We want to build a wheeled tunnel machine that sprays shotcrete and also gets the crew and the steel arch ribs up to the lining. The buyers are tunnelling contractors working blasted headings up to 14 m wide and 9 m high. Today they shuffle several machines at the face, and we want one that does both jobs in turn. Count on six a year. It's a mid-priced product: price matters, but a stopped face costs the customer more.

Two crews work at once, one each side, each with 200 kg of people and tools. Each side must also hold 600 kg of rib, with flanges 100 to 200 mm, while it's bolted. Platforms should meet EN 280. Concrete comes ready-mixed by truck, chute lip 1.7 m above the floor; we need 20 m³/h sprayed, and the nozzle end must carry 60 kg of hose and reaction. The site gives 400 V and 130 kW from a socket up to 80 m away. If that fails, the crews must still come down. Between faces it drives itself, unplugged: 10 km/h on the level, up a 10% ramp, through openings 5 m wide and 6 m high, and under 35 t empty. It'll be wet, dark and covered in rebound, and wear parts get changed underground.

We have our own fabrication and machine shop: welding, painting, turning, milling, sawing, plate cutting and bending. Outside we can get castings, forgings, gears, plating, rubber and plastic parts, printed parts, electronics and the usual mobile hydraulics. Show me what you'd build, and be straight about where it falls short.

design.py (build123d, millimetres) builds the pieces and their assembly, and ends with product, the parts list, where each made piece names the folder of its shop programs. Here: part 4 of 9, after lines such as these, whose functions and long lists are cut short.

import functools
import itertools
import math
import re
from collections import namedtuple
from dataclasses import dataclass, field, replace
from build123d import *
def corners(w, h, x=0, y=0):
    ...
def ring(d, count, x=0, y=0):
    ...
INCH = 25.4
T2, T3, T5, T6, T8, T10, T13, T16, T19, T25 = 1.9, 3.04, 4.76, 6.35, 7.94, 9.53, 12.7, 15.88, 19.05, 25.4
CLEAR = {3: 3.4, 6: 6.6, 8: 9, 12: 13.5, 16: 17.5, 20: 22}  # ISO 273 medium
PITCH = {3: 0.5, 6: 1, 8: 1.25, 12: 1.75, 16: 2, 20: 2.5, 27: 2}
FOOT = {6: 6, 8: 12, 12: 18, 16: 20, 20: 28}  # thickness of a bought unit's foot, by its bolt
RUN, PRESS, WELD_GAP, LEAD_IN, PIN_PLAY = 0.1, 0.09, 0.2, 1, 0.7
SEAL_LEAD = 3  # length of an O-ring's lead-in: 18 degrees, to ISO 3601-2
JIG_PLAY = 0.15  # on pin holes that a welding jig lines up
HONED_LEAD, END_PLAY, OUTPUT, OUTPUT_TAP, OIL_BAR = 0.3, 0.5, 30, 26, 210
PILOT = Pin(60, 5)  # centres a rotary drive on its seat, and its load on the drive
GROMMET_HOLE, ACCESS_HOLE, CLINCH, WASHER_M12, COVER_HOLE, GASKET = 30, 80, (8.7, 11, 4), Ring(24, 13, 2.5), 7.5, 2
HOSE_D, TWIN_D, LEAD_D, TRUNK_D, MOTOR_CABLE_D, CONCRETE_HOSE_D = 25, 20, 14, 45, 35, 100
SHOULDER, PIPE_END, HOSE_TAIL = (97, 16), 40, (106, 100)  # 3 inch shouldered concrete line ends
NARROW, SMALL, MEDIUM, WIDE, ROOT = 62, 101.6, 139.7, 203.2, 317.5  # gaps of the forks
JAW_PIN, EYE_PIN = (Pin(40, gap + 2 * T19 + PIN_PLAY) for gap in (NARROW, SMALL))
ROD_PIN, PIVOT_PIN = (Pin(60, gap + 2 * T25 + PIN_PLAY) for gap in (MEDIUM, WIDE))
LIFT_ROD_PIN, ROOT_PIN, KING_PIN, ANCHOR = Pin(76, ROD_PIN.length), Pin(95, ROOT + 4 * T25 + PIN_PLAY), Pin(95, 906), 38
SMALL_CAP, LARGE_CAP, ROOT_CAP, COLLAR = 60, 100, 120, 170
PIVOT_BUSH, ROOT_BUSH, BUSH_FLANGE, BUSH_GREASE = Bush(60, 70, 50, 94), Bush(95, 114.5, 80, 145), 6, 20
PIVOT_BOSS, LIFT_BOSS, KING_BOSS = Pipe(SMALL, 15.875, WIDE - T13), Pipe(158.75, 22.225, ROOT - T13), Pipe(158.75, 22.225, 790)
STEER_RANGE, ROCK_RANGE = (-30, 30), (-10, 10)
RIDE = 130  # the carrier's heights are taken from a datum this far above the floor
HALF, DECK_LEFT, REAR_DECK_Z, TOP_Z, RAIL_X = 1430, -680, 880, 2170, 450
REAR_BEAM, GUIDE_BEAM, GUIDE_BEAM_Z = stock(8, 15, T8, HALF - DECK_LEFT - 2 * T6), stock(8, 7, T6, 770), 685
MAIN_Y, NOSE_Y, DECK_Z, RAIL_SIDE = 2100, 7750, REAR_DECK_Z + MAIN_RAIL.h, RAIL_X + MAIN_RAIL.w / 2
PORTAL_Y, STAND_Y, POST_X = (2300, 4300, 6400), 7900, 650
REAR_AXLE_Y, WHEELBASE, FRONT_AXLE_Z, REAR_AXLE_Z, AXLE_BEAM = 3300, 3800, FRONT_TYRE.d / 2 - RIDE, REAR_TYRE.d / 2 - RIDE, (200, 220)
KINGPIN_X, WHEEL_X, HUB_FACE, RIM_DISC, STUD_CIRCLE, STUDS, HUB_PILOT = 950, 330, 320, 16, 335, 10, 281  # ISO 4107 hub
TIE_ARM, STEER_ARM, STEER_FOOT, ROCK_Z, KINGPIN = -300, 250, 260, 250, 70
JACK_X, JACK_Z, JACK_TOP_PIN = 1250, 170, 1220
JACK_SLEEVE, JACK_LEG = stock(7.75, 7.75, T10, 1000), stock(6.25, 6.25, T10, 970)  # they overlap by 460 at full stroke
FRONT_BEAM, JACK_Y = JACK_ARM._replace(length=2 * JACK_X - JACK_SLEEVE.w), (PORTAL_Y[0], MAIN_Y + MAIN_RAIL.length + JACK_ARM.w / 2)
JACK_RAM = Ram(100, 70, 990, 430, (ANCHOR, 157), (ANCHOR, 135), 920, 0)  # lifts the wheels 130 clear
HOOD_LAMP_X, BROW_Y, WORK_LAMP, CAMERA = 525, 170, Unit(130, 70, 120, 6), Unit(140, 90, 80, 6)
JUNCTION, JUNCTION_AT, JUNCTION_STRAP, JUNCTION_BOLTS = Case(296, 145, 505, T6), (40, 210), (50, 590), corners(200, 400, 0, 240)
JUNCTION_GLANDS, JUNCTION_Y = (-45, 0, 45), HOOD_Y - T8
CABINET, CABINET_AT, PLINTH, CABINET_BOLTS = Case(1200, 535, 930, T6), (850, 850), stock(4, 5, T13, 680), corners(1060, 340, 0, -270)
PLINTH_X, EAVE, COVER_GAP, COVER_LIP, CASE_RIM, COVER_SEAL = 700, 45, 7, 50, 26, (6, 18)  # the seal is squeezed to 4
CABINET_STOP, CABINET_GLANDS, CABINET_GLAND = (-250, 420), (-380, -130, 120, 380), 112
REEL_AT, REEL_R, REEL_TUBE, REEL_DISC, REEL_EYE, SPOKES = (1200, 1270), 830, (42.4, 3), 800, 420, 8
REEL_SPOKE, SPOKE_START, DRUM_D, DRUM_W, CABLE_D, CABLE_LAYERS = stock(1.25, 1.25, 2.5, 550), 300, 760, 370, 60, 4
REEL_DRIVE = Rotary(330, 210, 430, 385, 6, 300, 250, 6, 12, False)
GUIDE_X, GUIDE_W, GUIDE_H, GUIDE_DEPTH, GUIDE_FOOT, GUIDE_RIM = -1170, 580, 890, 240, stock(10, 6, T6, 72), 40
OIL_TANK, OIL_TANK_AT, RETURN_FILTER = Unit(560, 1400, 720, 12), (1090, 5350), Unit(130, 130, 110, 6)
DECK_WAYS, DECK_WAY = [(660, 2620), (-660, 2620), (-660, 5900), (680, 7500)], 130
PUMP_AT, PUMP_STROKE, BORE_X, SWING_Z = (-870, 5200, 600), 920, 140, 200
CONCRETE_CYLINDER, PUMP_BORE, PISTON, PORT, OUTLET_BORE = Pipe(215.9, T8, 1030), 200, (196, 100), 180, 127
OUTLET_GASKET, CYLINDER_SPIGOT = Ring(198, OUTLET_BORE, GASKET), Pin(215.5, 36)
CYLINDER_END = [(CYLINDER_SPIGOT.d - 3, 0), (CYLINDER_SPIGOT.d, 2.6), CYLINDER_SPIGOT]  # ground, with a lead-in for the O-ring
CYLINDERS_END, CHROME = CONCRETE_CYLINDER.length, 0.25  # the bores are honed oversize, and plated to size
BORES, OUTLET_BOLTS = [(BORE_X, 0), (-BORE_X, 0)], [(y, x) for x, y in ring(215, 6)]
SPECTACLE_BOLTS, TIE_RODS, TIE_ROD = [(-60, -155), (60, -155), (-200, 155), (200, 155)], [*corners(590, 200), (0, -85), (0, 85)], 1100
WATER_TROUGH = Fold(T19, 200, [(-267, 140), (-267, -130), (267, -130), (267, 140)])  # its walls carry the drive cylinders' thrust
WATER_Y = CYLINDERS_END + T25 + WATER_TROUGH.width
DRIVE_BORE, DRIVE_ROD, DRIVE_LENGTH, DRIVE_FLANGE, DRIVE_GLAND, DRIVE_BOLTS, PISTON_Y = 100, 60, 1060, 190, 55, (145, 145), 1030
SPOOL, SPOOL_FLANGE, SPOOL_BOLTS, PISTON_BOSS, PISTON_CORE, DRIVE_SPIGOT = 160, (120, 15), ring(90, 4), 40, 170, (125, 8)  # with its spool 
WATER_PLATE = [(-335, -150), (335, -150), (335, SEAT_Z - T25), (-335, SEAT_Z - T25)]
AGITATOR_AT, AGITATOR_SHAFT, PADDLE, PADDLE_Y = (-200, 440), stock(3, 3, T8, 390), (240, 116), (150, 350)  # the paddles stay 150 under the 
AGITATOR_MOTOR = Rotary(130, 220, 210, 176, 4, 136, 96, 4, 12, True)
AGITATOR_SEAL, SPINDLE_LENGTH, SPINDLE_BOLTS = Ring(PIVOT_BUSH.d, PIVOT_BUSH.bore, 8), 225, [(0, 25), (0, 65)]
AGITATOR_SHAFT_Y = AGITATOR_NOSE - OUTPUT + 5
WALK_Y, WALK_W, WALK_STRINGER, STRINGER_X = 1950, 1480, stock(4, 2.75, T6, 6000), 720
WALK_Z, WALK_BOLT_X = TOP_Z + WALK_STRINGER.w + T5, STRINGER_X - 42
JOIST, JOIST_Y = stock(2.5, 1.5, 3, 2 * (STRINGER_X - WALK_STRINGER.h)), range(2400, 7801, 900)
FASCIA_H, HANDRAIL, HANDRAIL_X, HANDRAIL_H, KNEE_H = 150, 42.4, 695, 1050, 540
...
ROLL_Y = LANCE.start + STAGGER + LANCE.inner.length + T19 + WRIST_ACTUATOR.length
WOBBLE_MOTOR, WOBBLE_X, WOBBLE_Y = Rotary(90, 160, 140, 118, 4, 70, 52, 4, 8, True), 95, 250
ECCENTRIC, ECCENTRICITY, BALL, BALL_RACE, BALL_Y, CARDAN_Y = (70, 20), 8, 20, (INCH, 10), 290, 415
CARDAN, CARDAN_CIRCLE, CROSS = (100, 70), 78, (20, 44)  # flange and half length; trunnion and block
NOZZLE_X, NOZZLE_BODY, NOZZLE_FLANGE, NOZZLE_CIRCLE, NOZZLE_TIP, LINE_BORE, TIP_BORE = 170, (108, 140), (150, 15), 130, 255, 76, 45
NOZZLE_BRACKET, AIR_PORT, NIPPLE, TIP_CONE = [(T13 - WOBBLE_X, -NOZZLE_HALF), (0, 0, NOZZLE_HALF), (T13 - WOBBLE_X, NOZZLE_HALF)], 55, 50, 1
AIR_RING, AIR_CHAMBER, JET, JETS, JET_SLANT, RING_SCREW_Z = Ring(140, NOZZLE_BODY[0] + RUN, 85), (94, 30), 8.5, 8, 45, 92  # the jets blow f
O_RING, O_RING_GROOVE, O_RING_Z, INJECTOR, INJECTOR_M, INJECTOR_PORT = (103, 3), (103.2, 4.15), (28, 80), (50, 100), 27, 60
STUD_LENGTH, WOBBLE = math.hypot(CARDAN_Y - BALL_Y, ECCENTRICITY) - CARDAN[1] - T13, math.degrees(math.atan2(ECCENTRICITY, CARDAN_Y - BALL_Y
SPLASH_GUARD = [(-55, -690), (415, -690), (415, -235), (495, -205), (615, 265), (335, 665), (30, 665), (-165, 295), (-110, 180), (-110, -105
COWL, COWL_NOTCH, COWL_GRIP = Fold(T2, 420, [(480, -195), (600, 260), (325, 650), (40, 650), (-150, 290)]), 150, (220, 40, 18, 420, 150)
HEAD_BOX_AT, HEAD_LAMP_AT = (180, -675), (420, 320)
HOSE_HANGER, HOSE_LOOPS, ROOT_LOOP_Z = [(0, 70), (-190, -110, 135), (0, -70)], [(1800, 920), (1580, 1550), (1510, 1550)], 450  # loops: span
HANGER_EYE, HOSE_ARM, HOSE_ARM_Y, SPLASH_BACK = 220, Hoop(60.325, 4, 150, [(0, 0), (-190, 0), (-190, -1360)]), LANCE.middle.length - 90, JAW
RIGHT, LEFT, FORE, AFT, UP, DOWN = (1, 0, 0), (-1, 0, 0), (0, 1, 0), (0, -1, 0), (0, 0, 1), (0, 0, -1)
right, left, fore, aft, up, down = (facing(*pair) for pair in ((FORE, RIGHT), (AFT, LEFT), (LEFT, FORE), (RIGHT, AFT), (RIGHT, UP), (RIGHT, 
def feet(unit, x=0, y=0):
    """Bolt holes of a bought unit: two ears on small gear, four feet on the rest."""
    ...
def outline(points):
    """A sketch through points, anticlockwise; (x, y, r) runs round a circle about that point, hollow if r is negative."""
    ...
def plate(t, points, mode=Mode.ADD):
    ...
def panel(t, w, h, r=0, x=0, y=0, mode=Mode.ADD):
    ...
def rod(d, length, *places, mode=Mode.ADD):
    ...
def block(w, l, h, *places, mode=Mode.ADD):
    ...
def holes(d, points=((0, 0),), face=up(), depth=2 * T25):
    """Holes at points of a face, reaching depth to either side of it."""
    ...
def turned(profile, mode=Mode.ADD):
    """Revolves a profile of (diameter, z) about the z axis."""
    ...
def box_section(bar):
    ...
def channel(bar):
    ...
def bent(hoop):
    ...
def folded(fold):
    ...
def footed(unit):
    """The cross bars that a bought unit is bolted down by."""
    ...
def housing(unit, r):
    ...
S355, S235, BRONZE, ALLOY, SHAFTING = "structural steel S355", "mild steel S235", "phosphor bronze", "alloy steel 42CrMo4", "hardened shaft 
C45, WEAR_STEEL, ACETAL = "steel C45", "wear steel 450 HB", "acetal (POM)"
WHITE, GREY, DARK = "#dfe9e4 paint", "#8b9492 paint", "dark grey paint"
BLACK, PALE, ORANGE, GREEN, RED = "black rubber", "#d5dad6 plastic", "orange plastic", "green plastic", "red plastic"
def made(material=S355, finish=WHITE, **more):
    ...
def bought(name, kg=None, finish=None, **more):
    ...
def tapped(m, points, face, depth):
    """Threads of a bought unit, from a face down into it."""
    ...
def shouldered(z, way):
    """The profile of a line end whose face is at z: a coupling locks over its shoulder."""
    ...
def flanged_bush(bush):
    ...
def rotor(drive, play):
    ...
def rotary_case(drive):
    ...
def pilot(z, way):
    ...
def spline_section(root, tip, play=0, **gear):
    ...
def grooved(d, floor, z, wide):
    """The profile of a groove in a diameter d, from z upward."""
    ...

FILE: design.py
@made(ALLOY, "chrome")
def make_agitator_spindle():
    with BuildPart() as p:
        journal, flange = PIVOT_BUSH.bore - RUN, AGITATOR_MOTOR.out - 10
        turned([(0, 0), (flange, 0), (flange, T13), (journal, T13), (journal, SPINDLE_LENGTH - 3 * LEAD_IN), (journal - 2 * LEAD_IN, SPINDLE_LENGTH), (0, SPINDLE_LENGTH)])
        pilot(0, -1)
        holes(CLEAR[AGITATOR_MOTOR.m], ring(AGITATOR_MOTOR.out_circle, AGITATOR_MOTOR.out_bolts))
        holes(12, SPINDLE_BOLTS, aft(z=AGITATOR_SHAFT_Y))
    return p.part


@made(S355, GREY)
def make_agitator_shaft():
    with BuildPart() as p:
        box_section(AGITATOR_SHAFT)
        holes(CLEAR[12], SPINDLE_BOLTS, aft())
    return p.part


@made(S355, GREY)
def make_paddle():
    with BuildPart() as p:
        panel(T13, *PADDLE, 20)
        panel(T13, AGITATOR_SHAFT.w + WELD_GAP, AGITATOR_SHAFT.h + WELD_GAP, 2 * AGITATOR_SHAFT.wall, mode=Mode.SUBTRACT)
    return p.part


@made(S355, "chrome")
def make_concrete_cylinder():
    with BuildPart() as p:
        end = [(PUMP_BORE + 2 * CHROME, 0), *CYLINDER_END, (CONCRETE_CYLINDER.d, CYLINDER_SPIGOT.length)]
        turned([*end, *((d, CONCRETE_CYLINDER.length - z) for d, z in end[::-1])])
    return p.part


@made()
def make_water_box_front():
    with BuildPart() as p:
        plate(T25, WATER_PLATE)
        holes(PUMP_BORE + 4, BORES)
        holes(CLEAR[20], TIE_RODS)
    return p.part


@made()
def make_water_box_back():
    with BuildPart() as p:
        plate(T25, WATER_PLATE)
        holes(DRIVE_SPIGOT[0], BORES)
        holes(16, [hole for at in BORES for hole in corners(*DRIVE_BOLTS, *at)])
    return p.part


@made(S235)
def make_water_box_trough():
    with BuildPart() as p:
        folded(WATER_TROUGH)
        holes(CLEAR[20], face=aft(0, WATER_TROUGH.path[1][1], WATER_TROUGH.width / 2))
    return p.part


DRIVE_NAME = f"flanged hydraulic cylinder, bore {DRIVE_BORE} mm, rod {DRIVE_ROD} mm, stroke {PUMP_STROKE} mm, {OIL_BAR} bar, with linear encoder"


@bought(DRIVE_NAME, 42)
def make_pump_cylinder_barrel():
    with BuildPart() as p:
        block(DRIVE_FLANGE, DRIVE_FLANGE, FOOT[16])
        rod(1.2 * DRIVE_BORE, DRIVE_LENGTH)
        rod(DRIVE_SPIGOT[0] - RUN, DRIVE_SPIGOT[1], down())
        holes(CLEAR[16], corners(*DRIVE_BOLTS))
        rod(DRIVE_BORE, PUMP_STROKE + DRIVE_GLAND, up(z=DRIVE_GLAND), mode=Mode.SUBTRACT)
        holes(DRIVE_ROD + RUN, depth=DRIVE_GLAND)
    return p.part


def spool_seat(face):
    holes(12, SPOOL_BOLTS, face, FOOT[16])
    holes(PILOT.d, face=face, depth=PILOT.length + 1)


@bought(DRIVE_NAME, 26, "chrome", threads=tapped(12, SPOOL_BOLTS, down(), FOOT[16]))
def make_pump_cylinder_rod():
    with BuildPart() as p:
        reach = WATER_Y + T25 + DRIVE_GLAND + PUMP_STROKE - PISTON_Y - PISTON_BOSS - SPOOL
        rod(DRIVE_ROD, reach)
        rod(DRIVE_BORE - RUN, DRIVE_GLAND, up(z=reach))
        rod(SPOOL_FLANGE[0], FOOT[16])
        spool_seat(down())
    return p.part


@made(C45, "zinc steel")
def make_piston_spool():
    with BuildPart() as p:
        (d, thick), nose = SPOOL_FLANGE, PILOT.d - RUN
        end = [(0, -PILOT.length), (nose - 2 * LEAD_IN, -PILOT.length), (nose, LEAD_IN - PILOT.length), (nose, 0), (d, 0), (d, thick), (DRIVE_ROD, thick)]
        turned([*end, *((across, SPOOL - z) for across, z in end[::-1])])
        holes(CLEAR[12], SPOOL_BOLTS, depth=SPOOL)
    return p.part


PISTON_NAME = "concrete pump piston 200, two polyurethane lips on a steel core"


@bought(PISTON_NAME, 14, "steel", threads=tapped(12, SPOOL_BOLTS, down(z=-PISTON_BOSS), FOOT[16]))
def make_concrete_piston():
    with BuildPart() as p:
        d, length = PISTON
        turned([(0, -PISTON_BOSS), (SPOOL_FLANGE[0], -PISTON_BOSS), (SPOOL_FLANGE[0], 0), (d, 0), *grooved(d, PISTON_CORE, 8, length - 16), (d, length), (0, length)])
        spool_seat(down(z=-PISTON_BOSS))
    return p.part


@bought(PISTON_NAME, 0.8, ORANGE, material="TPU")
def make_piston_cup():
    with BuildPart() as p:
        lip = [(PISTON_CORE, 8), (PUMP_BORE - 2, 8), (PUMP_BORE + 2, 14), (PUMP_BORE - 3, 35)]  # drawn free
        turned([*lip, *((d, PISTON[1] - z) for d, z in lip[::-1])])
    return p.part


# ---- Walkway and canopy
@made()
def make_walkway_stringer():
    with BuildPart() as p:
        channel(WALK_STRINGER)
        holes(CLEAR[12] + 2, [(STRINGER_X - WALK_BOLT_X, y - WALK_Y) for y in (*PORTAL_Y, STAND_Y)], right(), WALK_STRINGER.w)
    return p.part


@made(S235)
def make_walkway_joist():
    with BuildPart() as p:
        box_section(JOIST)
    return p.part


@made(S235)
def make_stand_floor():
    with BuildPart() as p:
        panel(T5, WALK_W, WALK_STRINGER.length / 2, y=WALK_STRINGER.length / 4)
        holes(CLEAR[8], feet(SEAT, *SEAT_AT) + feet(CONSOLE, *CONSOLE_AT), floor := up(0, -WALK_Y - WALK_STRINGER.length / 2))
        holes(ACCESS_HOLE, [CONSOLE_AT], floor)
    return p.part


@made(S235)
def make_walkway_fascia():
    with BuildPart() as p:
        panel(T5, WALK_W, FASCIA_H, 5, y=-FASCIA_H / 2)
    return p.part


@made(S235)
def make_handrail_foot():
    with BuildPart() as p:
        panel(T6, HANDRAIL_FOOT, HANDRAIL_FOOT, 10)
    return p.part


@made(S235)
def make_side_handrail():
    with BuildPart() as p:
        bent(SIDE_HOOP)
    return p.part


@made(S235)
def make_stand_handrail():
    with BuildPart() as p:
        bent(STAND_HOOP)
    return p.part


@made(S235)
def make_handrail_post():
    with BuildPart() as p:
        box_section(HANDRAIL_POST)
    return p.part


@made(S235)
def make_knee_rail():
    with BuildPart() as p:
        box_section(KNEE_RAIL)
    return p.part


@made(S235)
def make_handrail_panel():
    with BuildPart() as p:
        panel(T2, *SIDE_PANEL, 10, SIDE_PANEL[0] / 2, HANDRAIL_H / 2 - 30)
    return p.part


@made()
def make_canopy_post():
    with BuildPart() as p:
        box_section(CANOPY_POST)
    return p.part


@made()
def make_canopy_arm():
    with BuildPart() as p:
        box_section(CANOPY_ARM)
    return p.part


def gusset(t, leg):
    plate(t, [(0, 0), (0, -leg), (20, -leg), (leg, -20), (leg, 0)])


@made()
def make_canopy_gusset():
    with BuildPart() as p:
        gusset(T10, CANOPY_GUSSET)
    return p.part


@made(S235)
def make_canopy_roof():
    with BuildPart() as p:
        folded(CANOPY_ROOF)
        holes(CLEAR[FLOODLIGHT.bolt], [(y - CANOPY_Y, x + CANOPY_ROOF.width / 2) for at in FLOODLIGHT_AT for x, y in feet(FLOODLIGHT, *at)], aft())
        holes(HOSE_D, [(y - CANOPY_Y, x + CANOPY_ROOF.width / 2) for x, y in FLOODLIGHT_AT], aft())
    return p.part


# ---- Carriage and swing post
@made()
def make_carriage_side():
    with BuildPart() as p:
        plate(T25, CARRIAGE_SIDE)
        holes(ROLLER_BUSH.bore + WELD_GAP, [(y, ROLLER_Z) for y in ROLLER_Y])
    return p.part


@made()
def make_carriage_web():
    with BuildPart() as p:
        low, high = CARRIAGE_WEB
        panel(T25, CARRIAGE_GAP, high - low, y=(low + high) / 2)
        panel(T25, *RACK_NOTCH, RACK_X, mode=Mode.SUBTRACT)
        holes(TOWER_WAY, [WEB_WAY])
    return p.part


@made()
def make_carriage_sole():
    with BuildPart() as p:
        plate(T25, [(-CARRIAGE_GAP / 2, TOWER_BACK - 20), (CARRIAGE_GAP / 2, TOWER_BACK - 20), (CARRIAGE_GAP / 2, SOLE_FRONT), (-CARRIAGE_GAP / 2, SOLE_FRONT)])
        holes(KING_PIN.d + JIG_PLAY)
        holes(CLEAR[6], KING_FIXTURE)
    return p.part


@made()
def make_carriage_deck():
    with BuildPart() as p:
        back, front = CARRIAGE_DECK
        panel(T13, 2 * SLIDE_HALF, front - back, 5, y=(back + front) / 2)
        panel(T13, TOWER.w + 2, 2 * (front - TOWER_BACK + 1), 10, y=front, mode=Mode.SUBTRACT)
        holes(SMALL_CAP + 6, [SWING_FOOT])
        holes(CLEAR[8], CHAIN_BOLTS)
        holes(DECK_WAY, [CARRIAGE_WAY])
    return p.part


@made()
def make_carriage_skirt():
    with BuildPart() as p:
        plate(T6, SKIRT)
    return p.part


@made()
def make_bulkhead():
    with BuildPart() as p:
        panel(T13, BULKHEAD, WIDE)
    return p.part


@made()
def make_swing_anchor():
    with BuildPart() as p:
        plate(T19, SWING_ANCHOR)
        holes(EYE_PIN.d + JIG_PLAY)
    return p.part


@made()
def make_swing_strut():
    with BuildPart() as p:
        panel(T25, SWING_STRUT, SMALL, x=SWING_STRUT / 2)
    return p.part


@made()
def make_tower_packer():
    with BuildPart() as p:
        block(TOWER_PACKER.w, TOWER_PACKER.h, TOWER_PACKER.length)
    return p.part


@made()
def make_tower():
    with BuildPart() as p:
        box_section(TOWER)
        holes(12, [(x + VALVE_BOX_AT[0], z + VALVE_BOX_AT[1] - SOLE_Z - T25) for x, z in VALVE_BOX_BOLTS], aft(0, -TOWER.h / 2))
        holes(TOWER_WAY, [(x, TOWER_WAY_Z - SOLE_Z - T25) for x in TOWER_WAYS], aft(0, -TOWER.h / 2))
    return p.part


@made()
def make_tower_crown():
    with BuildPart() as p:
        plate(T25, [(-TOWER.w / 2, TOWER_BACK), (TOWER.w / 2, TOWER_BACK), (TOWER.w / 2, TOWER_BACK + TOWER.h), (0, 0, 110), (-TOWER.w / 2, TOWER_BACK + TOWER.h)])
        panel(T25, *CROWN_WAY, y=TOWER_Y, mode=Mode.SUBTRACT)
        holes(KING_PIN.d + JIG_PLAY)
        holes(CLEAR[6], KING_FIXTURE)
    return p.part


@made(S235)
def make_guard_post():
    with BuildPart() as p:
        box_section(GUARD_POST)
    return p.part


@made(S235)
def make_rear_guard_hoop():
    with BuildPart() as p:
        bent(GUARD_REAR)
    return p.part


@made(S235)
def make_side_guard_hoop():
    with BuildPart() as p:
        bent(GUARD_SIDE)
    return p.part


@made(S235)
def make_guard_bar():
    with BuildPart() as p:
        box_section(GUARD_BAR)
    return p.part


@made(ALLOY, "blackened steel")
def make_carriage_roller():
    with BuildPart() as p:
        (d, width), (flange, thick), seat, recess = ROLLER, ROLLER_FLANGE, ROLLER_BUSH.d, ROLLER_BUSH.flange + 4
        turned([(seat, LEAD_IN), (seat + 2 * LEAD_IN, 0), (flange, 0), (flange, thick), (d + 2, thick), (d, thick + 1), (d, width - 2), (d - 4, width),
                (recess, width), (recess, width - BUSH_FLANGE), (seat, width - BUSH_FLANGE)])
    return p.part


@made(S355, "steel")
def make_roller_axle():
    with BuildPart() as p:
        rod(ROLLER_BUSH.bore - RUN, ROLLER_AXLE.length)
        rod(6, 16, *[down(x, y, ROLLER_AXLE.length) for x, y in ROLLER_CAP_SCREWS], mode=Mode.SUBTRACT)
        rod(8, 14, mode=Mode.SUBTRACT)
        rod(GREASEWAY, GREASEWAY_DEEP + GREASE_PORT, mode=Mode.SUBTRACT)
        rod(GREASE_PORT, ROLLER_BUSH.bore, fore(0, 0, GREASEWAY_DEEP), mode=Mode.SUBTRACT)
    return p.part


@made(BRONZE, "bronze")
def make_roller_bush():
    with BuildPart() as p:
        flanged_bush(ROLLER_BUSH)
    return p.part


@made(S355, "zinc steel")
def make_roller_cap():
    with BuildPart() as p:
        rod(ROLLER_BUSH.flange, T3)
        holes(CLEAR[6], ROLLER_CAP_SCREWS)
    return p.part


CHAIN_NAME = "drag chain 160 x 50, harnessed with pressure and return hoses, 24 V, CAN and stop circuit leads"


def chain_links(pivots):
    """From pivot to pivot (y, z), a link: two cheeks, two cross bars and two dividers."""
    (thick, waist), (wide, high) = CHAIN_CHEEK, CHAIN_BAR
    links = [up(0, (y0 + y1) / 2, (z0 + z1) / 2) * Rot(math.degrees(math.atan2(z1 - z0, y1 - y0)), 0, 0) for (y0, z0), (y1, z1) in itertools.pairwise(pivots)]
    rod(CHAIN_H, thick, *[right(x, *pivot) for pivot in pivots for x in (-CHAIN_W / 2, CHAIN_W / 2 - thick)])
    block(thick - 4, CHAIN_PITCH - 10, waist, *[link * up(s * (CHAIN_W - thick) / 2, 0, -waist / 2) for link in links for s in (1, -1)])
    block(CHAIN_W - thick, wide, high, *[link * face(z=s * (waist - high) / 2) for link in links for face, s in ((up, 1), (down, -1))])
    block(high, wide, waist, *[link * up(s * CHAIN_LANE / 2, 0, -waist / 2) for link in links for s in (1, -1)])


@bought(CHAIN_NAME, 24)
def make_drag_chain_run():
    with BuildPart() as p:
        length = CHAIN_LINKS * CHAIN_PITCH
        chain_links([(k * CHAIN_PITCH, CHAIN_H / 2) for k in range(CHAIN_LINKS)])
        block(CHAIN_W - 2, CHAIN_PITCH - 10, CHAIN_H, up(0, length - CHAIN_PITCH / 2 + 5))  # strain relief
        panel(FOOT[8], CHAIN_W - 2, 80, y=length)
        holes(CLEAR[8], CHAIN_FOOT)
    return p.part


@bought(CHAIN_NAME, 9, threads=tapped(8, CHAIN_HEAD, up(z=CARRIAGE_DECK_Z - CHAIN_Z), 16))
def make_drag_chain_bend():
    with BuildPart() as p:
        turns, r = [math.pi * k / CHAIN_BEND_LINKS for k in range(CHAIN_BEND_LINKS + 1)], CHAIN_R - CHAIN_H / 2
        chain_links([(-r * math.sin(a), r * math.cos(a)) for a in turns])
        block(CHAIN_W - 2, 80, CARRIAGE_DECK_Z - CHAIN_Z - r + CHAIN_CHEEK[1] / 2, down(0, 40, CARRIAGE_DECK_Z - CHAIN_Z))
        holes(8, CHAIN_HEAD, up(z=CARRIAGE_DECK_Z - CHAIN_Z), 16)
    return p.part


SLIDE_DRIVE_NAME = "planetary gearbox 5 kN m, 30:1, with hydraulic motor 63 cm3, spring brake, encoder and hardened pinion, module 8, 21 teeth"


@bought(SLIDE_DRIVE_NAME, 38, DARK)
def make_slide_drive_case():
    with BuildPart() as p:
        rotary_case(SLIDE_DRIVE)
    return p.part


@bought(SLIDE_DRIVE_NAME, 32, "blackened steel")
def make_slide_pinion():
    with BuildPart() as p:
        rod(SLIDE_DRIVE.out, OUTPUT - RUN, down())
        turned(rotor(SLIDE_DRIVE, 0))
        root, tip = (RACK_MODULE * (PINION_TEETH + more) for more in (-2.5, 2))
        extrude(spline_section(root, tip, -BACKLASH, module=RACK_MODULE, teeth=PINION_TEETH, pressure_angle=PRESSURE_ANGLE).rotate(Axis.Z, -90), RACK_W, dir=UP)
    return p.part


@bought("hardened rack, module 8, 60 x 80, 130 teeth, tapped from below", 108, "steel", threads=tapped(16, [(x, -y) for x, y in RACK_BOLTS], down(), RACK_TAP))
def make_slide_rack():
    with BuildPart() as p:
        lean = RACK_MODULE * math.tan(math.radians(PRESSURE_ANGLE))
        flank = [(RACK_PITCH / 4 - 1.25 * lean, RACK_H - 2.25 * RACK_MODULE), (RACK_PITCH / 4 + lean, RACK_H)]
        tooth = [*flank, *((RACK_PITCH - y, z) for y, z in flank[::-1])]
        teeth = [(k * RACK_PITCH + y, z) for k in range(RACK_TEETH) for y, z in tooth]
        with BuildSketch(Plane.YZ):
            Polygon((teeth[0][0], 0), (teeth[-1][0], 0), *teeth[::-1], align=None)
        extrude(amount=RACK_W / 2, both=True)
        holes(16, RACK_BOLTS, depth=RACK_TAP)
    return p.part


@made()
def make_drive_bracket():
    with BuildPart() as p:
        plate(T25, DRIVE_BRACKET)
        _, y, z = PINION_AT
        plate(T25, [(y, high, SLIDE_DRIVE.out / 2 + 2) for high in (z, z + SLIDE_DRIVE.flange)], Mode.SUBTRACT)
        holes(SLIDE_DRIVE.m, ring(SLIDE_DRIVE.circle, SLIDE_DRIVE.bolts, y, z))
    return p.part


@made()
def make_post_core():
    with BuildPart() as p:
        box_section(POST_CORE)
        holes(TOWER_WAY, face=fore(0, POST_CORE.h / 2, KING_BOSS.length / 2 - BOSS_PROUD - T19))  # for the grease gun
    return p.part


@made()
def make_post_end():
    with BuildPart() as p:
        panel(T19, ROOT, ROOT, 2 * POST_CORE.wall)
        holes(KING_BOSS.d + WELD_GAP)
    return p.part


@made()
def make_post_cheek():
    with BuildPart() as p:
        plate(T25, POST_CHEEK)
        holes(ROOT_PIN.d + JIG_PLAY, [(LIFT_Y, 0), LIFT_FOOT])
        holes(CLEAR[6], CHEEK_FIXTURE)
    return p.part


# ---- Telescopes
def tracks(bar, across):
    """The two lines, next to the webs, along which pads bear on a wall of a sliding tube."""
    return [s * (across / 2 - 2 * bar.wall - WEAR_PAD[0] / 2) for s in (1, -1)]


def pad_holes(bar, across, y, pair=PAD_HOLES):
    return [(x, y + along) for x in tracks(bar, across) for _, along in pair]


def grease_holes(bar, y):
    return [(x, y) for x in tracks(bar, bar.w)]


def guide_holes(bar, slider, start):
    """For the mouth pads, and for the nipples that feed the loaded pads: those under the mouth and, with the telescope closed, those on the slider's tail."""
    for k, face in enumerate((aft(), right())):
        holes(CLEAR[8], pad_holes(slider, slider[k], bar.length - PAD_BACK), face, bar.h)
    holes(8, grease_holes(slider, bar.length - PAD_BACK), aft(0, -bar.h / 2))
    holes(8, grease_holes(slider, start + TAIL_PAD_Y[0]), aft(0, bar.h / 2))


def slider_holes(bar, trunnion_z, pins):
    holes(ANCHOR, [(trunnion_z, BARREL_PIN), *pins], right(), bar.w)
    holes(6, [(trunnion_z, BARREL_PIN + along) for along, _ in TRUNNION_SCREWS], right(), bar.w)
    for k, face in enumerate((aft(), right())):
        holes(6, pad_holes(bar, bar[k], TAIL_PAD_Y[k], TAIL_PAD_HOLES), face, bar.h)
        holes(PAD_DOWEL.d + WELD_GAP, [(x, TAIL_PAD_Y[k]) for x in tracks(bar, bar[k])], face, bar.h)


def middle_tube(scope):
    box_section(scope.middle)
    guide_holes(scope.middle, scope.inner, STAGGER)
    slider_holes(scope.middle, -scope.spread, [(scope.spread, SECOND_PIN)])


def gun_holes(scope):
    """In the outer tube, over the middle tube's upper nipples."""
    (x, y), _ = nipples = grease_holes(scope.inner, scope.start + STAGGER + TAIL_PAD_Y[0])
    return nipples if x > ACCESS_HOLE / 2 else [(0, y)]


def nose_pin(scope):
    return scope.middle.length + scope.nose - STAGGER


def scraper_bolts(bar):
    return corners(bar.w + MOUTH_RIM, bar.h / 2)


def mouth_collar(bar, r):
    panel(T19, bar.w + 2 * MOUTH_RIM, bar.h + 2 * MOUTH_RIM, MOUTH_RIM)
    panel(T19, bar.w + WELD_GAP, bar.h + WELD_GAP, r, mode=Mode.SUBTRACT)
    holes(8, scraper_bolts(bar))


def scraper_half(bar, inner):
    panel(SCRAPER, bar.w + 2 * MOUTH_RIM, bar.h + 2 * MOUTH_RIM, MOUTH_RIM)
    panel(SCRAPER, inner.w + 2 * SCRAPER_GAP, inner.h + 2 * SCRAPER_GAP, 2 * inner.wall, mode=Mode.SUBTRACT)
    holes(CLEAR[8], scraper_bolts(bar))
    split(bisect_by=Plane.YZ.offset(SCRAPER_SPLIT))


@made()
def make_boom_side():
    with BuildPart() as p:
        plate(T10, [(BOOM.tail, -BOOM.outer.h / 2), (BOOM_MOUTH, -BOOM.outer.h / 2), (BOOM_MOUTH, BOOM.outer.h / 2), *BOOM_TAIL.path[:2]])
        holes(LIFT_BOSS.d + WELD_GAP)
        holes(ANCHOR, [(BOOM.start + FIRST_PIN, -BOOM.spread)])
        holes(CLEAR[8], [(y, z) for z, y in pad_holes(BOOM.middle, BOOM.middle.h, GREASE_Y)])
        holes(8, [(GREASE_Y, tracks(BOOM.middle, BOOM.middle.h)[0])])
    return p.part


@made()
def make_boom_floor():
    with BuildPart() as p:
        panel(T19, BOOM_TAIL.width, BOOM.outer.length, y=BOOM.tail + BOOM.outer.length / 2)
        holes(CLEAR[8], pad_holes(BOOM.middle, BOOM.middle.w, BOOM_MOUTH - PAD_BACK))
        holes(8, grease_holes(BOOM.middle, GREASE_Y))
    return p.part


@made()
def make_boom_top():
    with BuildPart() as p:
        panel(T19, BOOM_TAIL.width, BOOM_MOUTH - TAIL_TOP, y=(BOOM_MOUTH + TAIL_TOP) / 2)
        holes(CLEAR[8], pad_holes(BOOM.middle, BOOM.middle.w, GREASE_Y))
        holes(8, grease_holes(BOOM.middle, BOOM.start + TAIL_PAD_Y[0]) + grease_holes(BOOM.middle, GREASE_Y)[1:])
        holes(ACCESS_HOLE, gun_holes(BOOM))
        holes(WORK_LAMP.bolt, feet(WORK_LAMP, 0, BOOM_LAMP_Y))
        holes(12, [(0, y) for y in HOSE_CLAMP_Y])
    return p.part


@made()
def make_boom_tail():
    with BuildPart() as p:
        folded(BOOM_TAIL)
        with BuildSketch(Plane(right(BOOM.tail, TAIL_WAY_Z, BOOM_TAIL.width / 2))):
            RectangleRounded(*TAIL_WAY, rotation=90)
        extrude(amount=T10, mode=Mode.SUBTRACT)
    return p.part


@made()
def make_boom_collar():
    with BuildPart() as p:
        mouth_collar(BOOM.outer, 0)
    return p.part


@made(BRONZE, "bronze")
def make_boom_scraper():
    with BuildPart() as p:
        scraper_half(BOOM.outer, BOOM.middle)
    return p.part


@made()
def make_boom_middle_tube():
    with BuildPart() as p:
        middle_tube(BOOM)
    return p.part


@made()
def make_boom_middle_collar():
    with BuildPart() as p:
        mouth_collar(BOOM.middle, 2 * BOOM.middle.wall)
    return p.part


@made(BRONZE, "bronze")
def make_boom_middle_scraper():
    with BuildPart() as p:
        scraper_half(BOOM.middle, BOOM.inner)
    return p.part


@made()
def make_boom_inner_tube():
    with BuildPart() as p:
        box_section(BOOM.inner)
        slider_holes(BOOM.inner, BOOM.spread, [(s * BOOM.spread, nose_pin(BOOM)) for s in (1, -1)])
    return p.part

@made()
def make_lance_outer_tube():
    with BuildPart() as p:
        box_section(LANCE.outer)
        holes(ANCHOR, [(-LANCE.spread, LANCE.start + FIRST_PIN - LANCE.tail)], right(), LANCE.outer.w)
        guide_holes(LANCE.outer, LANCE.middle, LANCE.start - LANCE.tail)
        holes(ACCESS_HOLE, gun_holes(LANCE), aft(0, LANCE.outer.h / 2, -LANCE.tail))
    return p.part


@made()
def make_lance_tail():
    with BuildPart() as p:
        panel(T6, LANCE.outer.w, LANCE.outer.h, 2 * LANCE.outer.wall)
        holes(GROMMET_HOLE, [(x, 0) for x in LANCE_WAYS])
    return p.part


@made()
def make_lance_collar():
    with BuildPart() as p:
        mouth_collar(LANCE.outer, 2 * LANCE.outer.wall)
    return p.part


@made(BRONZE, "bronze")
def make_lance_scraper():
    with BuildPart() as p:
        scraper_half(LANCE.outer, LANCE.middle)
    return p.part


@made()
def make_lance_middle_tube():
    with BuildPart() as p:
        middle_tube(LANCE)
    return p.part


@made()
def make_lance_middle_collar():
    with BuildPart() as p:
        mouth_collar(LANCE.middle, 2 * LANCE.middle.wall)
    return p.part


@made(BRONZE, "bronze")
def make_lance_middle_scraper():
    with BuildPart() as p:
        scraper_half(LANCE.middle, LANCE.inner)
    return p.part


@made()
def make_lance_inner_tube():
    with BuildPart() as p:
        box_section(LANCE.inner)
        slider_holes(LANCE.inner, LANCE.spread, [(LANCE.spread, nose_pin(LANCE))])
    return p.part


@made(BRONZE, "bronze")
def make_wear_pad():
    with BuildPart() as p:
        panel(WEAR_PAD[2], *WEAR_PAD[:2], PAD_CORNER)
        holes(8, PAD_HOLES, up(0, PAD_NOSE))  # in a mouth it is bolted from outside
        holes(CLEAR[8], [(0, PAD_NOSE)])  # for grease
        holes(CLEAR[6], TAIL_PAD_HOLES)  # on a tail it is screwed and dowelled
        rod(PAD_POCKET, WEAR_PAD[2], *[up(x, y, PAD_LAND) for x, y in TAIL_PAD_HOLES], mode=Mode.SUBTRACT)
        holes(PAD_DOWEL.d)
    return p.part


@made(S235, "zinc steel")
def make_pad_shim():
    with BuildPart() as p:
        panel(PAD_SHIM, *WEAR_PAD[:2], PAD_CORNER)
        holes(CLEAR[8], [*PAD_HOLES, (0, 0)], up(0, PAD_NOSE))
        holes(CLEAR[6], TAIL_PAD_HOLES)
        holes(PAD_DOWEL.d + WELD_GAP)
    return p.part


@bought(f"ISO2338 {PAD_DOWEL.d}x{PAD_DOWEL.length}")
def make_pad_dowel():
    with BuildPart() as p:
        rod(*PAD_DOWEL)
    return p.part


@made()
def make_lift_lug():
    with BuildPart() as p:
        plate(T25, LIFT_LUG)
        holes(LIFT_ROD_PIN.d + JIG_PLAY)
    return p.part


@made()
def make_lift_doubler():
    with BuildPart() as p:
        panel(T19, *LIFT_DOUBLER, 60)
    return p.part


@made(S235)
def make_hose_guard():
    with BuildPart() as p:
        bent(HOSE_GUARD)
    return p.part


@bought("four-way hose clamp block for 14 mm lines", 0.5, "black plastic")
def make_hose_clamp():
    with BuildPart() as p:
        block(*HOSE_CLAMP)
        holes(LEAD_D + 1, [(x, HOSE_CLAMP[2] / 2) for x in CLAMP_WAYS], aft())
        holes(CLEAR[12])
        rod(40, HOSE_CLAMP[2], up(z=CLAMP_LAND), mode=Mode.SUBTRACT)
    return p.part


@made()
def make_mounting_pad():
    with BuildPart() as p:
        panel(T13, *MOUNTING_PAD, 10)
        holes(HOSE_REEL.bolt, [(0, y) for _, y in feet(HOSE_REEL)[1:3]])
    return p.part


@bought("enclosed spring reel for two 210 bar hoses and a control lead, pays out 4.5 m, with rotary union and slip ring", 38)
def make_hose_reel():
    with BuildPart() as p:
        footed(HOSE_REEL)
        rod(HOSE_REEL.w, HOSE_REEL.h)
        rod(90, HOSE_REEL.h + 30)  # rotary union
    return p.part


@made()
def make_hose_anchor():
    with BuildPart() as p:
        panel(T10, *HOSE_ANCHOR, x=-WIDE / 2 - T25 - HOSE_ANCHOR[0] / 2)
        holes(GROMMET_HOLE, [(x, 0) for x in REEL_WAYS])
    return p.part


# ---- Boom head, basket and rib clamp
@made()
def make_boom_nose():
    with BuildPart() as p:
        plate(T25, BOOM_NOSE)
        holes(PIVOT_PIN.d + JIG_PLAY)
    return p.part


@made()
def make_knuckle_plate():
    with BuildPart() as p:
        plate(T19, KNUCKLE_PLATE)
        holes(PIVOT_BOSS.d + WELD_GAP)
        holes(EYE_PIN.d + JIG_PLAY, [LEVEL_EYE])
    return p.part


@made()
def make_knuckle_web():
    with BuildPart() as p:
        panel(T19, SMALL, KNUCKLE_WEB)
    return p.part


@made()
def make_head_plate():
    with BuildPart() as p:
        plate(T25, HEAD_PLATE)
        holes(PIVOT_PIN.d + JIG_PLAY, [(0, 0), HEAD_FOOT])
        holes(HOSE_BLOCK.bolt, feet(HOSE_BLOCK, *HOSE_BLOCK_AT))
    return p.part


@bought("proportional valve block, five sections, 24 V, with relief and pilot shut-off valve and a keyed CAN socket", 16, DARK)
def make_hose_block():
    with BuildPart() as p:
        housing(HOSE_BLOCK, 8)
    return p.part


@made()
def make_head_front():
    with BuildPart() as p:
        x, z = HEAD_PLATE[1][0] - CLAMP_X, WIDE / 2 + T25
        plate(T25, [(x, -z), (x, z), (SLEEPER_X[0] - JOIST.h - CLAMP_X, z), (0, 0, CLAMP_ACTUATOR.flange / 2 + 10)])
        holes(CLAMP_ACTUATOR.m, ring(CLAMP_ACTUATOR.circle, CLAMP_ACTUATOR.bolts))
        holes(PILOT.d)
    return p.part


@made()
def make_basket_bearer():
    with BuildPart() as p:
        box_section(BASKET_BEARER)
    return p.part


@made()
def make_basket_floor():
    with BuildPart() as p:
        folded(BASKET_TRAY)
        for d, ways in ((ACCESS_HOLE, PIN_WAYS), (CABINET_GLAND, FLOOR_WAYS)):
            holes(d, [(x, TRAY_FRONT - y) for x, y in ways], aft())
    return p.part


@made(S235)
def make_toe_board():
    with BuildPart() as p:
        plate(T3, [*BASKET_TRAY.path[:3], *TOE_STEP])
    return p.part


@made(S235)
def make_station_post():
    with BuildPart() as p:
        box_section(STAND_POST)
    return p.part


@made(S235)
def make_basket_rail():
    with BuildPart() as p:
        bent(BASKET_RAIL)
    return p.part


@made(S235)
def make_wing_rail():
    with BuildPart() as p:
        bent(WING_RAIL)
    return p.part


HINGE_NAME = "weld-on self-closing gate hinge 120 mm, with enclosed torsion spring"
LATCH_NAME = "weld-on slam latch with enclosed spring and 14 mm bevelled bolt"


def knuckle(way, length, z):
    rod(HINGE.d, length, up(z=z))
    block(HINGE_REACH, 6, length, up(way * HINGE_REACH / 2, 0, z))


@bought(HINGE_NAME, 0.25, material="steel")
def make_gate_hinge_pin():
    with BuildPart() as p:
        for z in (-HINGE.length / 2, HINGE.length / 4):
            knuckle(1, HINGE.length / 4, z)
        rod(HINGE_PIN - RUN, HINGE.length, up(z=-HINGE.length / 2))
    return p.part


@bought(HINGE_NAME, 0.15, material="steel")
def make_gate_hinge_barrel():
    with BuildPart() as p:
        knuckle(-1, HINGE.length / 2 - 2 * RUN, RUN - HINGE.length / 4)
        holes(HINGE_PIN)
    return p.part


@bought(LATCH_NAME, 0.3, material="steel")
def make_gate_latch_case():
    with BuildPart() as p:
        (length, w, h), way = LATCH, LATCH_BOLT[0] + 2 * RUN
        block(w, h, length, right())
        block(way, way, length - 5, right(), mode=Mode.SUBTRACT)
        block(LATCH_KNOB.d + LATCH_THROW + 2 * RUN, LATCH_KNOB.d + 1, w, aft((length + LATCH_THROW) / 2), mode=Mode.SUBTRACT)
    return p.part


@bought(LATCH_NAME, 0.15, "zinc steel")
def make_gate_latch_bolt():
    with BuildPart() as p:
        half, out, tail = LATCH_BOLT[0] / 2, LATCH_BOLT[1], LATCH[0] - 30
        extrude(outline([(-out, -half), (tail, -half), (tail, half), (LATCH_THROW - out, half), (-out, half - LATCH_THROW)]), half, both=True)
        rod(*LATCH_KNOB, aft(LATCH[0] / 2))
    return p.part


@made(S235)
def make_station_panel():
    with BuildPart() as p:
        panel(T8, *STAND_PANEL)
        holes(BASKET_STATION.bolt, feet(BASKET_STATION))
    return p.part


@made(S235)
def make_station_roof():
    with BuildPart() as p:
        folded(STAND_ROOF)
    return p.part


@made()
def make_clamp_foot():
    with BuildPart() as p:
        rod(CLAMP_ACTUATOR.out + 10, T25)
        holes(CLEAR[CLAMP_ACTUATOR.m], ring(CLAMP_ACTUATOR.out_circle, CLAMP_ACTUATOR.out_bolts))
        holes(PILOT.d)
    return p.part


@made()
def make_pitch_cheek():
    with BuildPart() as p:
        plate(T25, PITCH_CHEEK)
        holes(ROD_PIN.d + JIG_PLAY, [(ARM_Y, 0)])
    return p.part


@made()
def make_clamp_arm():
    with BuildPart() as p:
        box_section(CLAMP_ARM)
        holes(round(PITCH_BOSS.d), [(0, -CLAMP_ARM_Z)], right(), CLAMP_ARM.w)
    return p.part


@made()
def make_clamp_sleeve():
    with BuildPart() as p:
        box_section(JAW_SLEEVE)
        for face in (aft, right):
            holes(CLEAR[6], LINER_SCREWS, face(z=JAW_SLEEVE.length / 2), JAW_SLEEVE.w)
    return p.part


@made(BRONZE, "bronze")
def make_jaw_liner():
    with BuildPart() as p:
        panel(LINER[2], *LINER[:2], PAD_CORNER)
        holes(6, LINER_SCREWS)
    return p.part


@made()
def make_fixed_jaw():
    with BuildPart() as p:
        x, back, r = JAW_HOOD_HALF - JAW_HOOD.t, JAW_HOOD_BACK + JAW_HOOD.t - JAW_SLEEVE.h / 2, 10
        side = [(x - r, back + r, r), (x, 0), (CLAMP_ARM.w / 2 - r, JAW[1] - r, r)]
        plate(T25, [*side, *((-a, *rest) for a, *rest in side[::-1])])
        holes(CLEAR[12], JAW_BOLTS, up(0, JAW_PAD_Y))
    return p.part


@made(S235)
def make_jaw_hood():
    with BuildPart() as p:
        folded(JAW_HOOD)
    return p.part


@made()
def make_sliding_jaw():
    with BuildPart() as p:
        panel(T25, *JAW, y=JAW[1] / 2)
        holes(CLEAR[12], JAW_BOLTS, up(0, JAW_PAD_Y))
    return p.part


@made()
def make_jaw_gusset():
    with BuildPart() as p:
        gusset(T19, JAW_GUSSET)
    return p.part


@made(WEAR_STEEL, "blackened steel")
def make_jaw_pad():
    with BuildPart() as p:
        panel(T19, *JAW_PAD, 10)
        holes(12, JAW_BOLTS)
    return p.part


@made(S235)
def make_mesh_hook():
    with BuildPart() as p:
        bent(MESH_HOOK)
    return p.part


# ---- Spray arm
@made()
def make_turret_base():
    with BuildPart() as p:
        rod(TURRET_BASE, T25)
        holes(CLEAR[SLEW_DRIVE.m], ring(SLEW_DRIVE.out_circle, SLEW_DRIVE.out_bolts))
        holes(PILOT.d)
    return p.part


@made()
def make_turret_cheek():
    with BuildPart() as p:
        plate(T25, TURRET_CHEEK)
        holes(PIVOT_PIN.d + JIG_PLAY, [SPRAY_FOOT, (0, SPRAY_PIVOT_Z)])
    return p.part


@made()
def make_spray_boom():
    with BuildPart() as p:
        box_section(SPRAY_BOOM)
    return p.part


@made()
def make_spray_boom_end():
    with BuildPart() as p:
        plate(T19, BOOM_END_PLATE)
        holes(PIVOT_BOSS.d + WELD_GAP)
    return p.part


@made()
def make_spray_boom_lug():
    with BuildPart() as p:
        plate(T25, SPRAY_LUG)
        holes(ROD_PIN.d + JIG_PLAY, [SPRAY_EYE, ELBOW_FOOT])
    return p.part


@made()
def make_hose_hanger():
    with BuildPart() as p:
        plate(T10, HOSE_HANGER)
        holes(HANGER_EYE, [HOSE_HANGER[1][:2]])
    return p.part


@made()
def make_hose_arm():
    with BuildPart() as p:
        bent(HOSE_ARM)
    return p.part


@made()
def make_lance_cheek():
    with BuildPart() as p:
        plate(T25, LANCE_CHEEK)
        plate(T25, CHEEK_WINDOW, Mode.SUBTRACT)
        holes(PIVOT_PIN.d + JIG_PLAY, [(0, 0), ELBOW_EYE])
    return p.part


@made()
def make_lance_flange():
    with BuildPart() as p:
        rod(LANCE_FLANGE, T19)
        holes(WRIST_ACTUATOR.m, ring(WRIST_ACTUATOR.circle, WRIST_ACTUATOR.bolts))
        holes(PILOT.d)
    return p.part


@made()
def make_splash_guard():
    with BuildPart() as p:
        plate(T8, SPLASH_GUARD)
        fillet(p.edges().filter_by(Axis.Z), 15)
        panel(T8, LANCE.inner.w + WELD_GAP, LANCE.inner.h + WELD_GAP, 2 * LANCE.inner.wall, y=LANCE.inner.h / 2, mode=Mode.SUBTRACT)
        holes(12, VALVE_BOX_BOLTS, up(*HEAD_BOX_AT))
        holes(WORK_LAMP.bolt, feet(WORK_LAMP, *HEAD_LAMP_AT))
        holes(TWIN_D, [HEAD_LAMP_AT])
    return p.part


@made(S235)
def make_head_cowl():
    with BuildPart() as p:
        folded(COWL)
    return p.part


@made(S235)
def make_cowl_back():
    with BuildPart() as p:
        plate(COWL.t, [(COWL_NOTCH, COWL.path[0][1]), *COWL.path, (COWL_NOTCH, COWL.path[-1][1])])
        panel(COWL.t, *COWL_GRIP, Mode.SUBTRACT)
    return p.part


@made()
def make_wrist_face():
    with BuildPart() as p:
        plate(T13, [(WRIST_SIDE, -WRIST_HALF), (0, 0, 75), (WRIST_SIDE, WRIST_HALF)])
        holes(CLEAR[WRIST_ACTUATOR.m], ring(WRIST_ACTUATOR.out_circle, WRIST_ACTUATOR.out_bolts))
        holes(PILOT.d)
    return p.part


@made()
def make_wrist_side():
    with BuildPart() as p:
        back = ROLL_Y + T13 - WRIST_Y
        plate(T13, [(back, -WRIST_HALF), (0, 0, WRIST_ACTUATOR.flange / 2 + 7), (back, WRIST_HALF)])
        holes(WRIST_ACTUATOR.m, ring(WRIST_ACTUATOR.circle, WRIST_ACTUATOR.bolts))
        holes(PILOT.d)
    return p.part


@made()
def make_nozzle_carrier():
    with BuildPart() as p:
        end = CARDAN_Y + CARDAN[1] + T13
        plate(T13, [(0, 0, NOZZLE_HALF + 5), (end, -NOZZLE_HALF - 5), (end, NOZZLE_HALF + 5)])
        holes(CLEAR[WRIST_ACTUATOR.m], ring(WRIST_ACTUATOR.out_circle, WRIST_ACTUATOR.out_bolts))
        holes(PILOT.d)
    return p.part


@made()
def make_wobble_bracket():
    with BuildPart() as p:
        plate(T13, NOZZLE_BRACKET)
        holes(ECCENTRIC[0] + 4)
        holes(WOBBLE_MOTOR.m, ring(WOBBLE_MOTOR.circle, WOBBLE_MOTOR.bolts))
    return p.part


@made()
def make_cardan_bracket():
    with BuildPart() as p:
        plate(T13, NOZZLE_BRACKET)
        holes(CLEAR[8], ring(CARDAN_CIRCLE, 4))
    return p.part


CARDAN_NAME = "stainless flanged cardan joint 100 with needle bearings and boot"


@bought(CARDAN_NAME, 1.1, "steel", threads=tapped(8, ring(CARDAN_CIRCLE, 4), up(z=CARDAN[1]), 12))
def make_cardan_yoke():
    with BuildPart() as p:
        rod(CARDAN[0], 12, down(z=CARDAN[1]))
        for x in (CROSS[1] / 2 + RUN, -CROSS[1] / 2 - RUN - 14):
            rod(36, 14, right(x))
            block(14, 30, CARDAN[1] - 12, up(x + 7))
        holes(CROSS[0] + RUN, face=right())
        holes(8, ring(CARDAN_CIRCLE, 4), up(z=CARDAN[1]), 12)
    return p.part


@bought(CARDAN_NAME, 0.5, "steel")
def make_cardan_cross():
    with BuildPart() as p:
        for face in (right, fore):
            rod(CROSS[0], CROSS[1] + 28, face() * Pos(0, 0, -CROSS[1] / 2 - 14))
            block(26, 26, CROSS[1], face() * Pos(0, 0, -CROSS[1] / 2))
    return p.part


@made(BRONZE, "bronze")
def make_eccentric():
    with BuildPart() as p:
        rod(*ECCENTRIC)
        holes(CLEAR[WOBBLE_MOTOR.m], ring(WOBBLE_MOTOR.out_circle, WOBBLE_MOTOR.out_bolts))
        holes(BALL_RACE[0], [(0, ECCENTRICITY)])
    return p.part


BALL_NAME = "stainless spherical joint 12.7 x 25.4 with hardened M12 stud and press-in race"


@bought(BALL_NAME, 0.02, "steel")
def make_ball_race():
    with BuildPart() as p:
        Cylinder((BALL_RACE[0] + PRESS / 2) / 2, BALL_RACE[1])
        Sphere(BALL / 2, mode=Mode.SUBTRACT)
    return p.part


@bought(BALL_NAME, 0.06, "steel", threads=[{"male": True, "d": 12, "pitch": PITCH[12], "from": [0, 0, 0], "to": [0, 0, -12]}])
def make_ball_stud():
    with BuildPart() as p:
        rod(12, 12, down())
        plate(8, ring(24, 6))
        rod(INCH / 2, STUD_LENGTH)
        with Locations((0, 0, STUD_LENGTH)):
            Sphere((BALL - RUN) / 2)
    return p.part


@made()
def make_nozzle_rocker():
    with BuildPart() as p:
        plate(T13, [(0, 0, CARDAN[0] / 2 + 8), (NOZZLE_X, 0, NOZZLE_FLANGE[0] / 2 + 8)])
        holes(12)
        holes(LINE_BORE, [(NOZZLE_X, 0)])
        holes(CLEAR[8], ring(CARDAN_CIRCLE, 4) + ring(NOZZLE_CIRCLE, 4, NOZZLE_X))
    return p.part


@made(C45, "zinc steel")
def make_nozzle_body():
    with BuildPart() as p:
        (d, length), (flange, thick), (floor, wide) = NOZZLE_BODY, NOZZLE_FLANGE, AIR_CHAMBER
        front, rear = (grooved(d, O_RING_GROOVE[0], z - O_RING_GROOVE[1] / 2, O_RING_GROOVE[1]) for z in O_RING_Z)
        turned([(LINE_BORE, 0), (flange, 0), (flange, thick), (d, thick), *front, *grooved(d, floor, AIR_PORT - wide / 2, wide), *rear, (d, length - PIPE_END), *shouldered(length, -1)[::-1]])
        holes(8, ring(NOZZLE_CIRCLE, 4), depth=thick)
        for k in range(JETS):
            holes(JET, face=Rot(0, 0, (k + 0.5) * 360 / JETS) * Pos(floor / 2, 0, AIR_PORT - 1) * Rot(0, JET_SLANT, 0), depth=20)
    return p.part


AIR_INLET, RING_SCREW = fore(0, AIR_RING.d / 2, AIR_PORT), aft(0, -NOZZLE_BODY[0] / 2 - 20, RING_SCREW_Z)


@made(C45, "zinc steel")
def make_air_ring():
    with BuildPart() as p:
        (d, bore, length), z = AIR_RING, NOZZLE_FLANGE[1]
        turned([(bore, z + SEAL_LEAD), (bore + 2 * LEAD_IN, z), (d, z), (d, z + length), (bore + 2 * LEAD_IN, z + length), (bore, z + length - SEAL_LEAD)])
        holes(INJECTOR_M, face=AIR_INLET)  # its inner edge is stoned round, as the rear O-ring passes it
        holes(8, face=RING_SCREW)
    return p.part


@bought(f"ORING {O_RING[0]}x{O_RING[1]}")
def make_air_ring_seal():
    with BuildPart() as p:
        bore, cord = O_RING
        Torus((bore + cord) / 2, cord / 2)
    return p.part


INJECTOR_NAME = "shotcrete injector M27x2: atomises the accelerator into the air, with a non-return valve in each inlet"


@bought(INJECTOR_NAME, 1.6, "stainless steel", threads=[{"male": True, "d": INJECTOR_M, "pitch": PITCH[INJECTOR_M], "from": [0, 0, 0], "to": [0, 0, -15]}])
def make_injector():
    with BuildPart() as p:
        across, length = INJECTOR
        panel(length, across, across, 10)
        rod(INJECTOR_M, 15, down())
        rod(36, length + NIPPLE)  # air
        rod(24, across / 2 + NIPPLE, side := left(z=INJECTOR_PORT))  # accelerator
        rod(8, across + NIPPLE, side, mode=Mode.SUBTRACT)
        holes(20, depth=length + NIPPLE)
    return p.part


@made(S355, "zinc steel")
def make_nozzle_ring():
    with BuildPart() as p:
        rod(NOZZLE_FLANGE[0], T3)
        holes(NOZZLE_BODY[0])
        holes(CLEAR[8], ring(NOZZLE_CIRCLE, 4))
    return p.part


@made(ACETAL, "white plastic")
def make_nozzle_tip():
    with BuildPart() as p:
        flange, thick = NOZZLE_FLANGE
        turned([(LINE_BORE, 0), (flange, 0), (flange, thick), (LINE_BORE + 26, thick), (TIP_BORE + 20, NOZZLE_TIP), (TIP_BORE, NOZZLE_TIP), (TIP_BORE, TIP_CONE)])
        holes(CLEAR[8], ring(NOZZLE_CIRCLE, 4))
    return p.part


# ---- Links and joints
JOINTS, LOOPS, JOINS, COPIES = [], [], [], []
TURN = itertools.count()
FLANGES, WEBS = (0, 180), (90, 270)  # walls of a boom tube, by their turn about it
APART, WOUND, OPENED = "apart", "wound", "opened"  # each copy of a pair comes from its own side; a cable is wound on; a seal is stretched into its groove


def mirrored(place):
    (x, y, z), (a, b, c), (i, j, k) = place.position, place.x_axis.direction, place.z_axis.direction
    return Plane((-x, y, z), (a, -b, -c), (-i, j, k)).location


@dataclass
class Link:
    """A frame on a body. On the left side, places are mirror images. steps: the sub-assembly being built; outer: the one it goes into."""
    body: str = "carrier"
    frame: Location = field(default_factory=Location)
    side: int = 1
    tag: str = ""
    steps: list = field(default_factory=list)
    outer: list = None

    def place(self, where):
        return self.frame * (where if self.side > 0 else mirrored(where))

    def point(self, at=(0, 0, 0)):
        return self.place(Pos(*at)).position

    def way(self, direction):
        return (self.point(direction) - self.point()).normalized()

    def axis(self, direction):
        return self.way(direction) * self.side


def both(links):
    return [replace(link, side=s, tag=f"{link.tag}{name} ") for link in links for s, name in ((1, "right"), (-1, "left"))]


def moved(links, where, **changes):
    return [replace(link, frame=link.place(where), **changes) for link in links]


def within(links, hosts):
    return [replace(link, steps=host.steps) for link, host in zip(links, itertools.cycle(hosts))]


def fitted(links):
    """The same links, once their sub-assembly is in place."""
    return [replace(link, steps=link.outer) for link in links]


def aside(links, name, way, travel, then=None):
    """Opens a sub-assembly that is built on a bench, and then put on from that way; then: a further move outward."""
    benches = [replace(link, steps=[], outer=link.steps) for link in links]
    for bench in benches:
        entry = {"path": [bench.way(way) * travel, bench.point(then) - bench.point()]} if then else {"from": bench.way(way), "travel": travel}
        bench.outer.append({"group": bench.tag + name, "steps": bench.steps, **entry})
    return benches


def jointed(kind, parents, name, at, axis, pose=0, limits=None, **more):
    links = []
    for parent, value in zip(parents, pose if isinstance(pose, tuple) else itertools.repeat(pose)):
        motion = Location((0, 0, 0), axis, value) if kind == "hinge" else Pos(Vector(axis) * value)
        links.append(replace(parent, body=parent.tag + name, frame=parent.place(Pos(*at) * motion)))
        JOINTS.append({"name": parent.tag + name, "type": kind, "on": parent.body, "moves": parent.tag + name, "at": parent.point(at),
                       "axis": parent.axis(axis) if kind == "hinge" else parent.way(axis), **({"range": [end - value for end in limits]} if limits else {}), **more})
    return links


hinged, sliding = functools.partial(jointed, "hinge"), functools.partial(jointed, "slide")


def rammed(name, ram, bases, foot, movers, eye, axis):
    """A cylinder that swings between two links: gives the links of its barrel and of its rod."""
    barrels, rods = [], []
    for base, mover in zip(bases, movers):
        start, end, pin = base.point(foot), mover.point(eye), base.axis(axis)
        along = replace(base, side=1, frame=Plane(start, pin, pin.cross(end - start)).location)
        barrels += hinged([along], f"{name} barrel", (0, 0, 0), RIGHT)
        rods += sliding(barrels[-1:], f"{name} rod", (0, ram.closed, 0), FORE, (end - start).length - ram.closed, (0, ram.stroke))
        LOOPS.append({"between": [rods[-1].body, mover.body], "at": end, "axis": pin})
    return barrels, rods


ORIGIN = (0, 0, 0)
CARRIER = [Link(frame=up(z=RIDE))]
SIDES = both(CARRIER)
REAR_AXLE = hinged(moved(CARRIER, Pos(0, REAR_AXLE_Y, REAR_AXLE_Z), tag="rear "), "axle", (0, 0, ROCK_Z), FORE, 0, ROCK_RANGE, holds_by="load")
AXLES = moved(REAR_AXLE, Pos(0, 0, -ROCK_Z)) + moved(CARRIER, Pos(0, REAR_AXLE_Y + WHEELBASE, FRONT_AXLE_Z), tag="front ")
KNUCKLES = hinged(both(AXLES), "steering", (KINGPIN_X, 0, 0), UP, 0, STEER_RANGE)
WHEELS = hinged(KNUCKLES, "wheel", ORIGIN, RIGHT)
TRACK_RODS = hinged(KNUCKLES[::2], "track rod", (0, TIE_ARM, 0), UP)
LOOPS += [{"between": [track.body, knuckle.body], "at": knuckle.point((0, TIE_ARM, 0)), "axis": UP} for track, knuckle in zip(TRACK_RODS, KNUCKLES[1::2])]
STEERING_BARRELS, STEERING_RODS = rammed("steering", SWING_RAM, AXLES, (STEER_FOOT, STEER_ARM, 0), KNUCKLES[::2], (0, STEER_ARM, 0), UP)
JACK_SEATS = both([link for y, tag in zip(JACK_Y, ("rear ", "front ")) for link in moved(CARRIER, Pos(0, y, 0), tag=tag)])
JACK_SEATS = moved(JACK_SEATS, Pos(JACK_X, 0, 0))
JACKS = aside(sliding(JACK_SEATS, "jack", (0, 0, JACK_Z), DOWN, 0, (0, JACK_RAM.stroke)), "jack leg", DOWN, JACK_SLEEVE.length)

HOOD = aside(moved(CARRIER, up(z=REAR_DECK_Z)), "engine hood", UP, 1300)
JUNCTION_BOX = aside(moved(fitted(HOOD), up(JUNCTION_AT[0], JUNCTION_Y, JUNCTION_AT[1])), "junction box", AFT, 100)
SWITCH_CABINET = aside(moved(CARRIER, up(*CABINET_AT, REAR_DECK_Z + PLINTH.h + CABINET.wall) * Rot(0, 0, 90)), "switch cabinet", UP, 1500)
CABINET_COVER = aside(fitted(SWITCH_CABINET), "cabinet cover", AFT, 500)
COVER_FRONT = moved(CABINET_COVER, aft(0, -CABINET.depth - COVER_GAP))
CABLE_GUIDE = moved(CARRIER, up(GUIDE_X, 0, GUIDE_BEAM_Z + GUIDE_BEAM.h / 2 + GUIDE_FOOT.length + T10))
REEL_FACE = (DECK_LEFT - T25 - REEL_DRIVE.length, *REEL_AT)
REEL = aside(moved(hinged(CARRIER, "cable reel", REEL_FACE, RIGHT), left()), "reel", UP, 700)
REEL_FLANGES = moved(REEL, down()) + moved(REEL, up(z=DRUM_W + 2 * T10))
TANK = aside(moved(CARRIER, up(*OIL_TANK_AT, DECK_Z)), "oil tank", RIGHT, 800)
TANK_SIDE = moved(TANK, right(OIL_TANK.w / 2, 0, T6))
WALKWAY = aside(CARRIER, "walkway", UP, 500)
GANGWAYS = moved(both(WALKWAY), up(HANDRAIL_X, 0, WALK_Z))
CAB_SIDES = moved(GANGWAYS, up(0, CAB_POST_Y - GUARD_POST.h / 2, T6) * Rot(0, 0, 180)) + moved(GANGWAYS[1:], up(0, CANOPY_Y + CANOPY_POST.h / 2, T6))
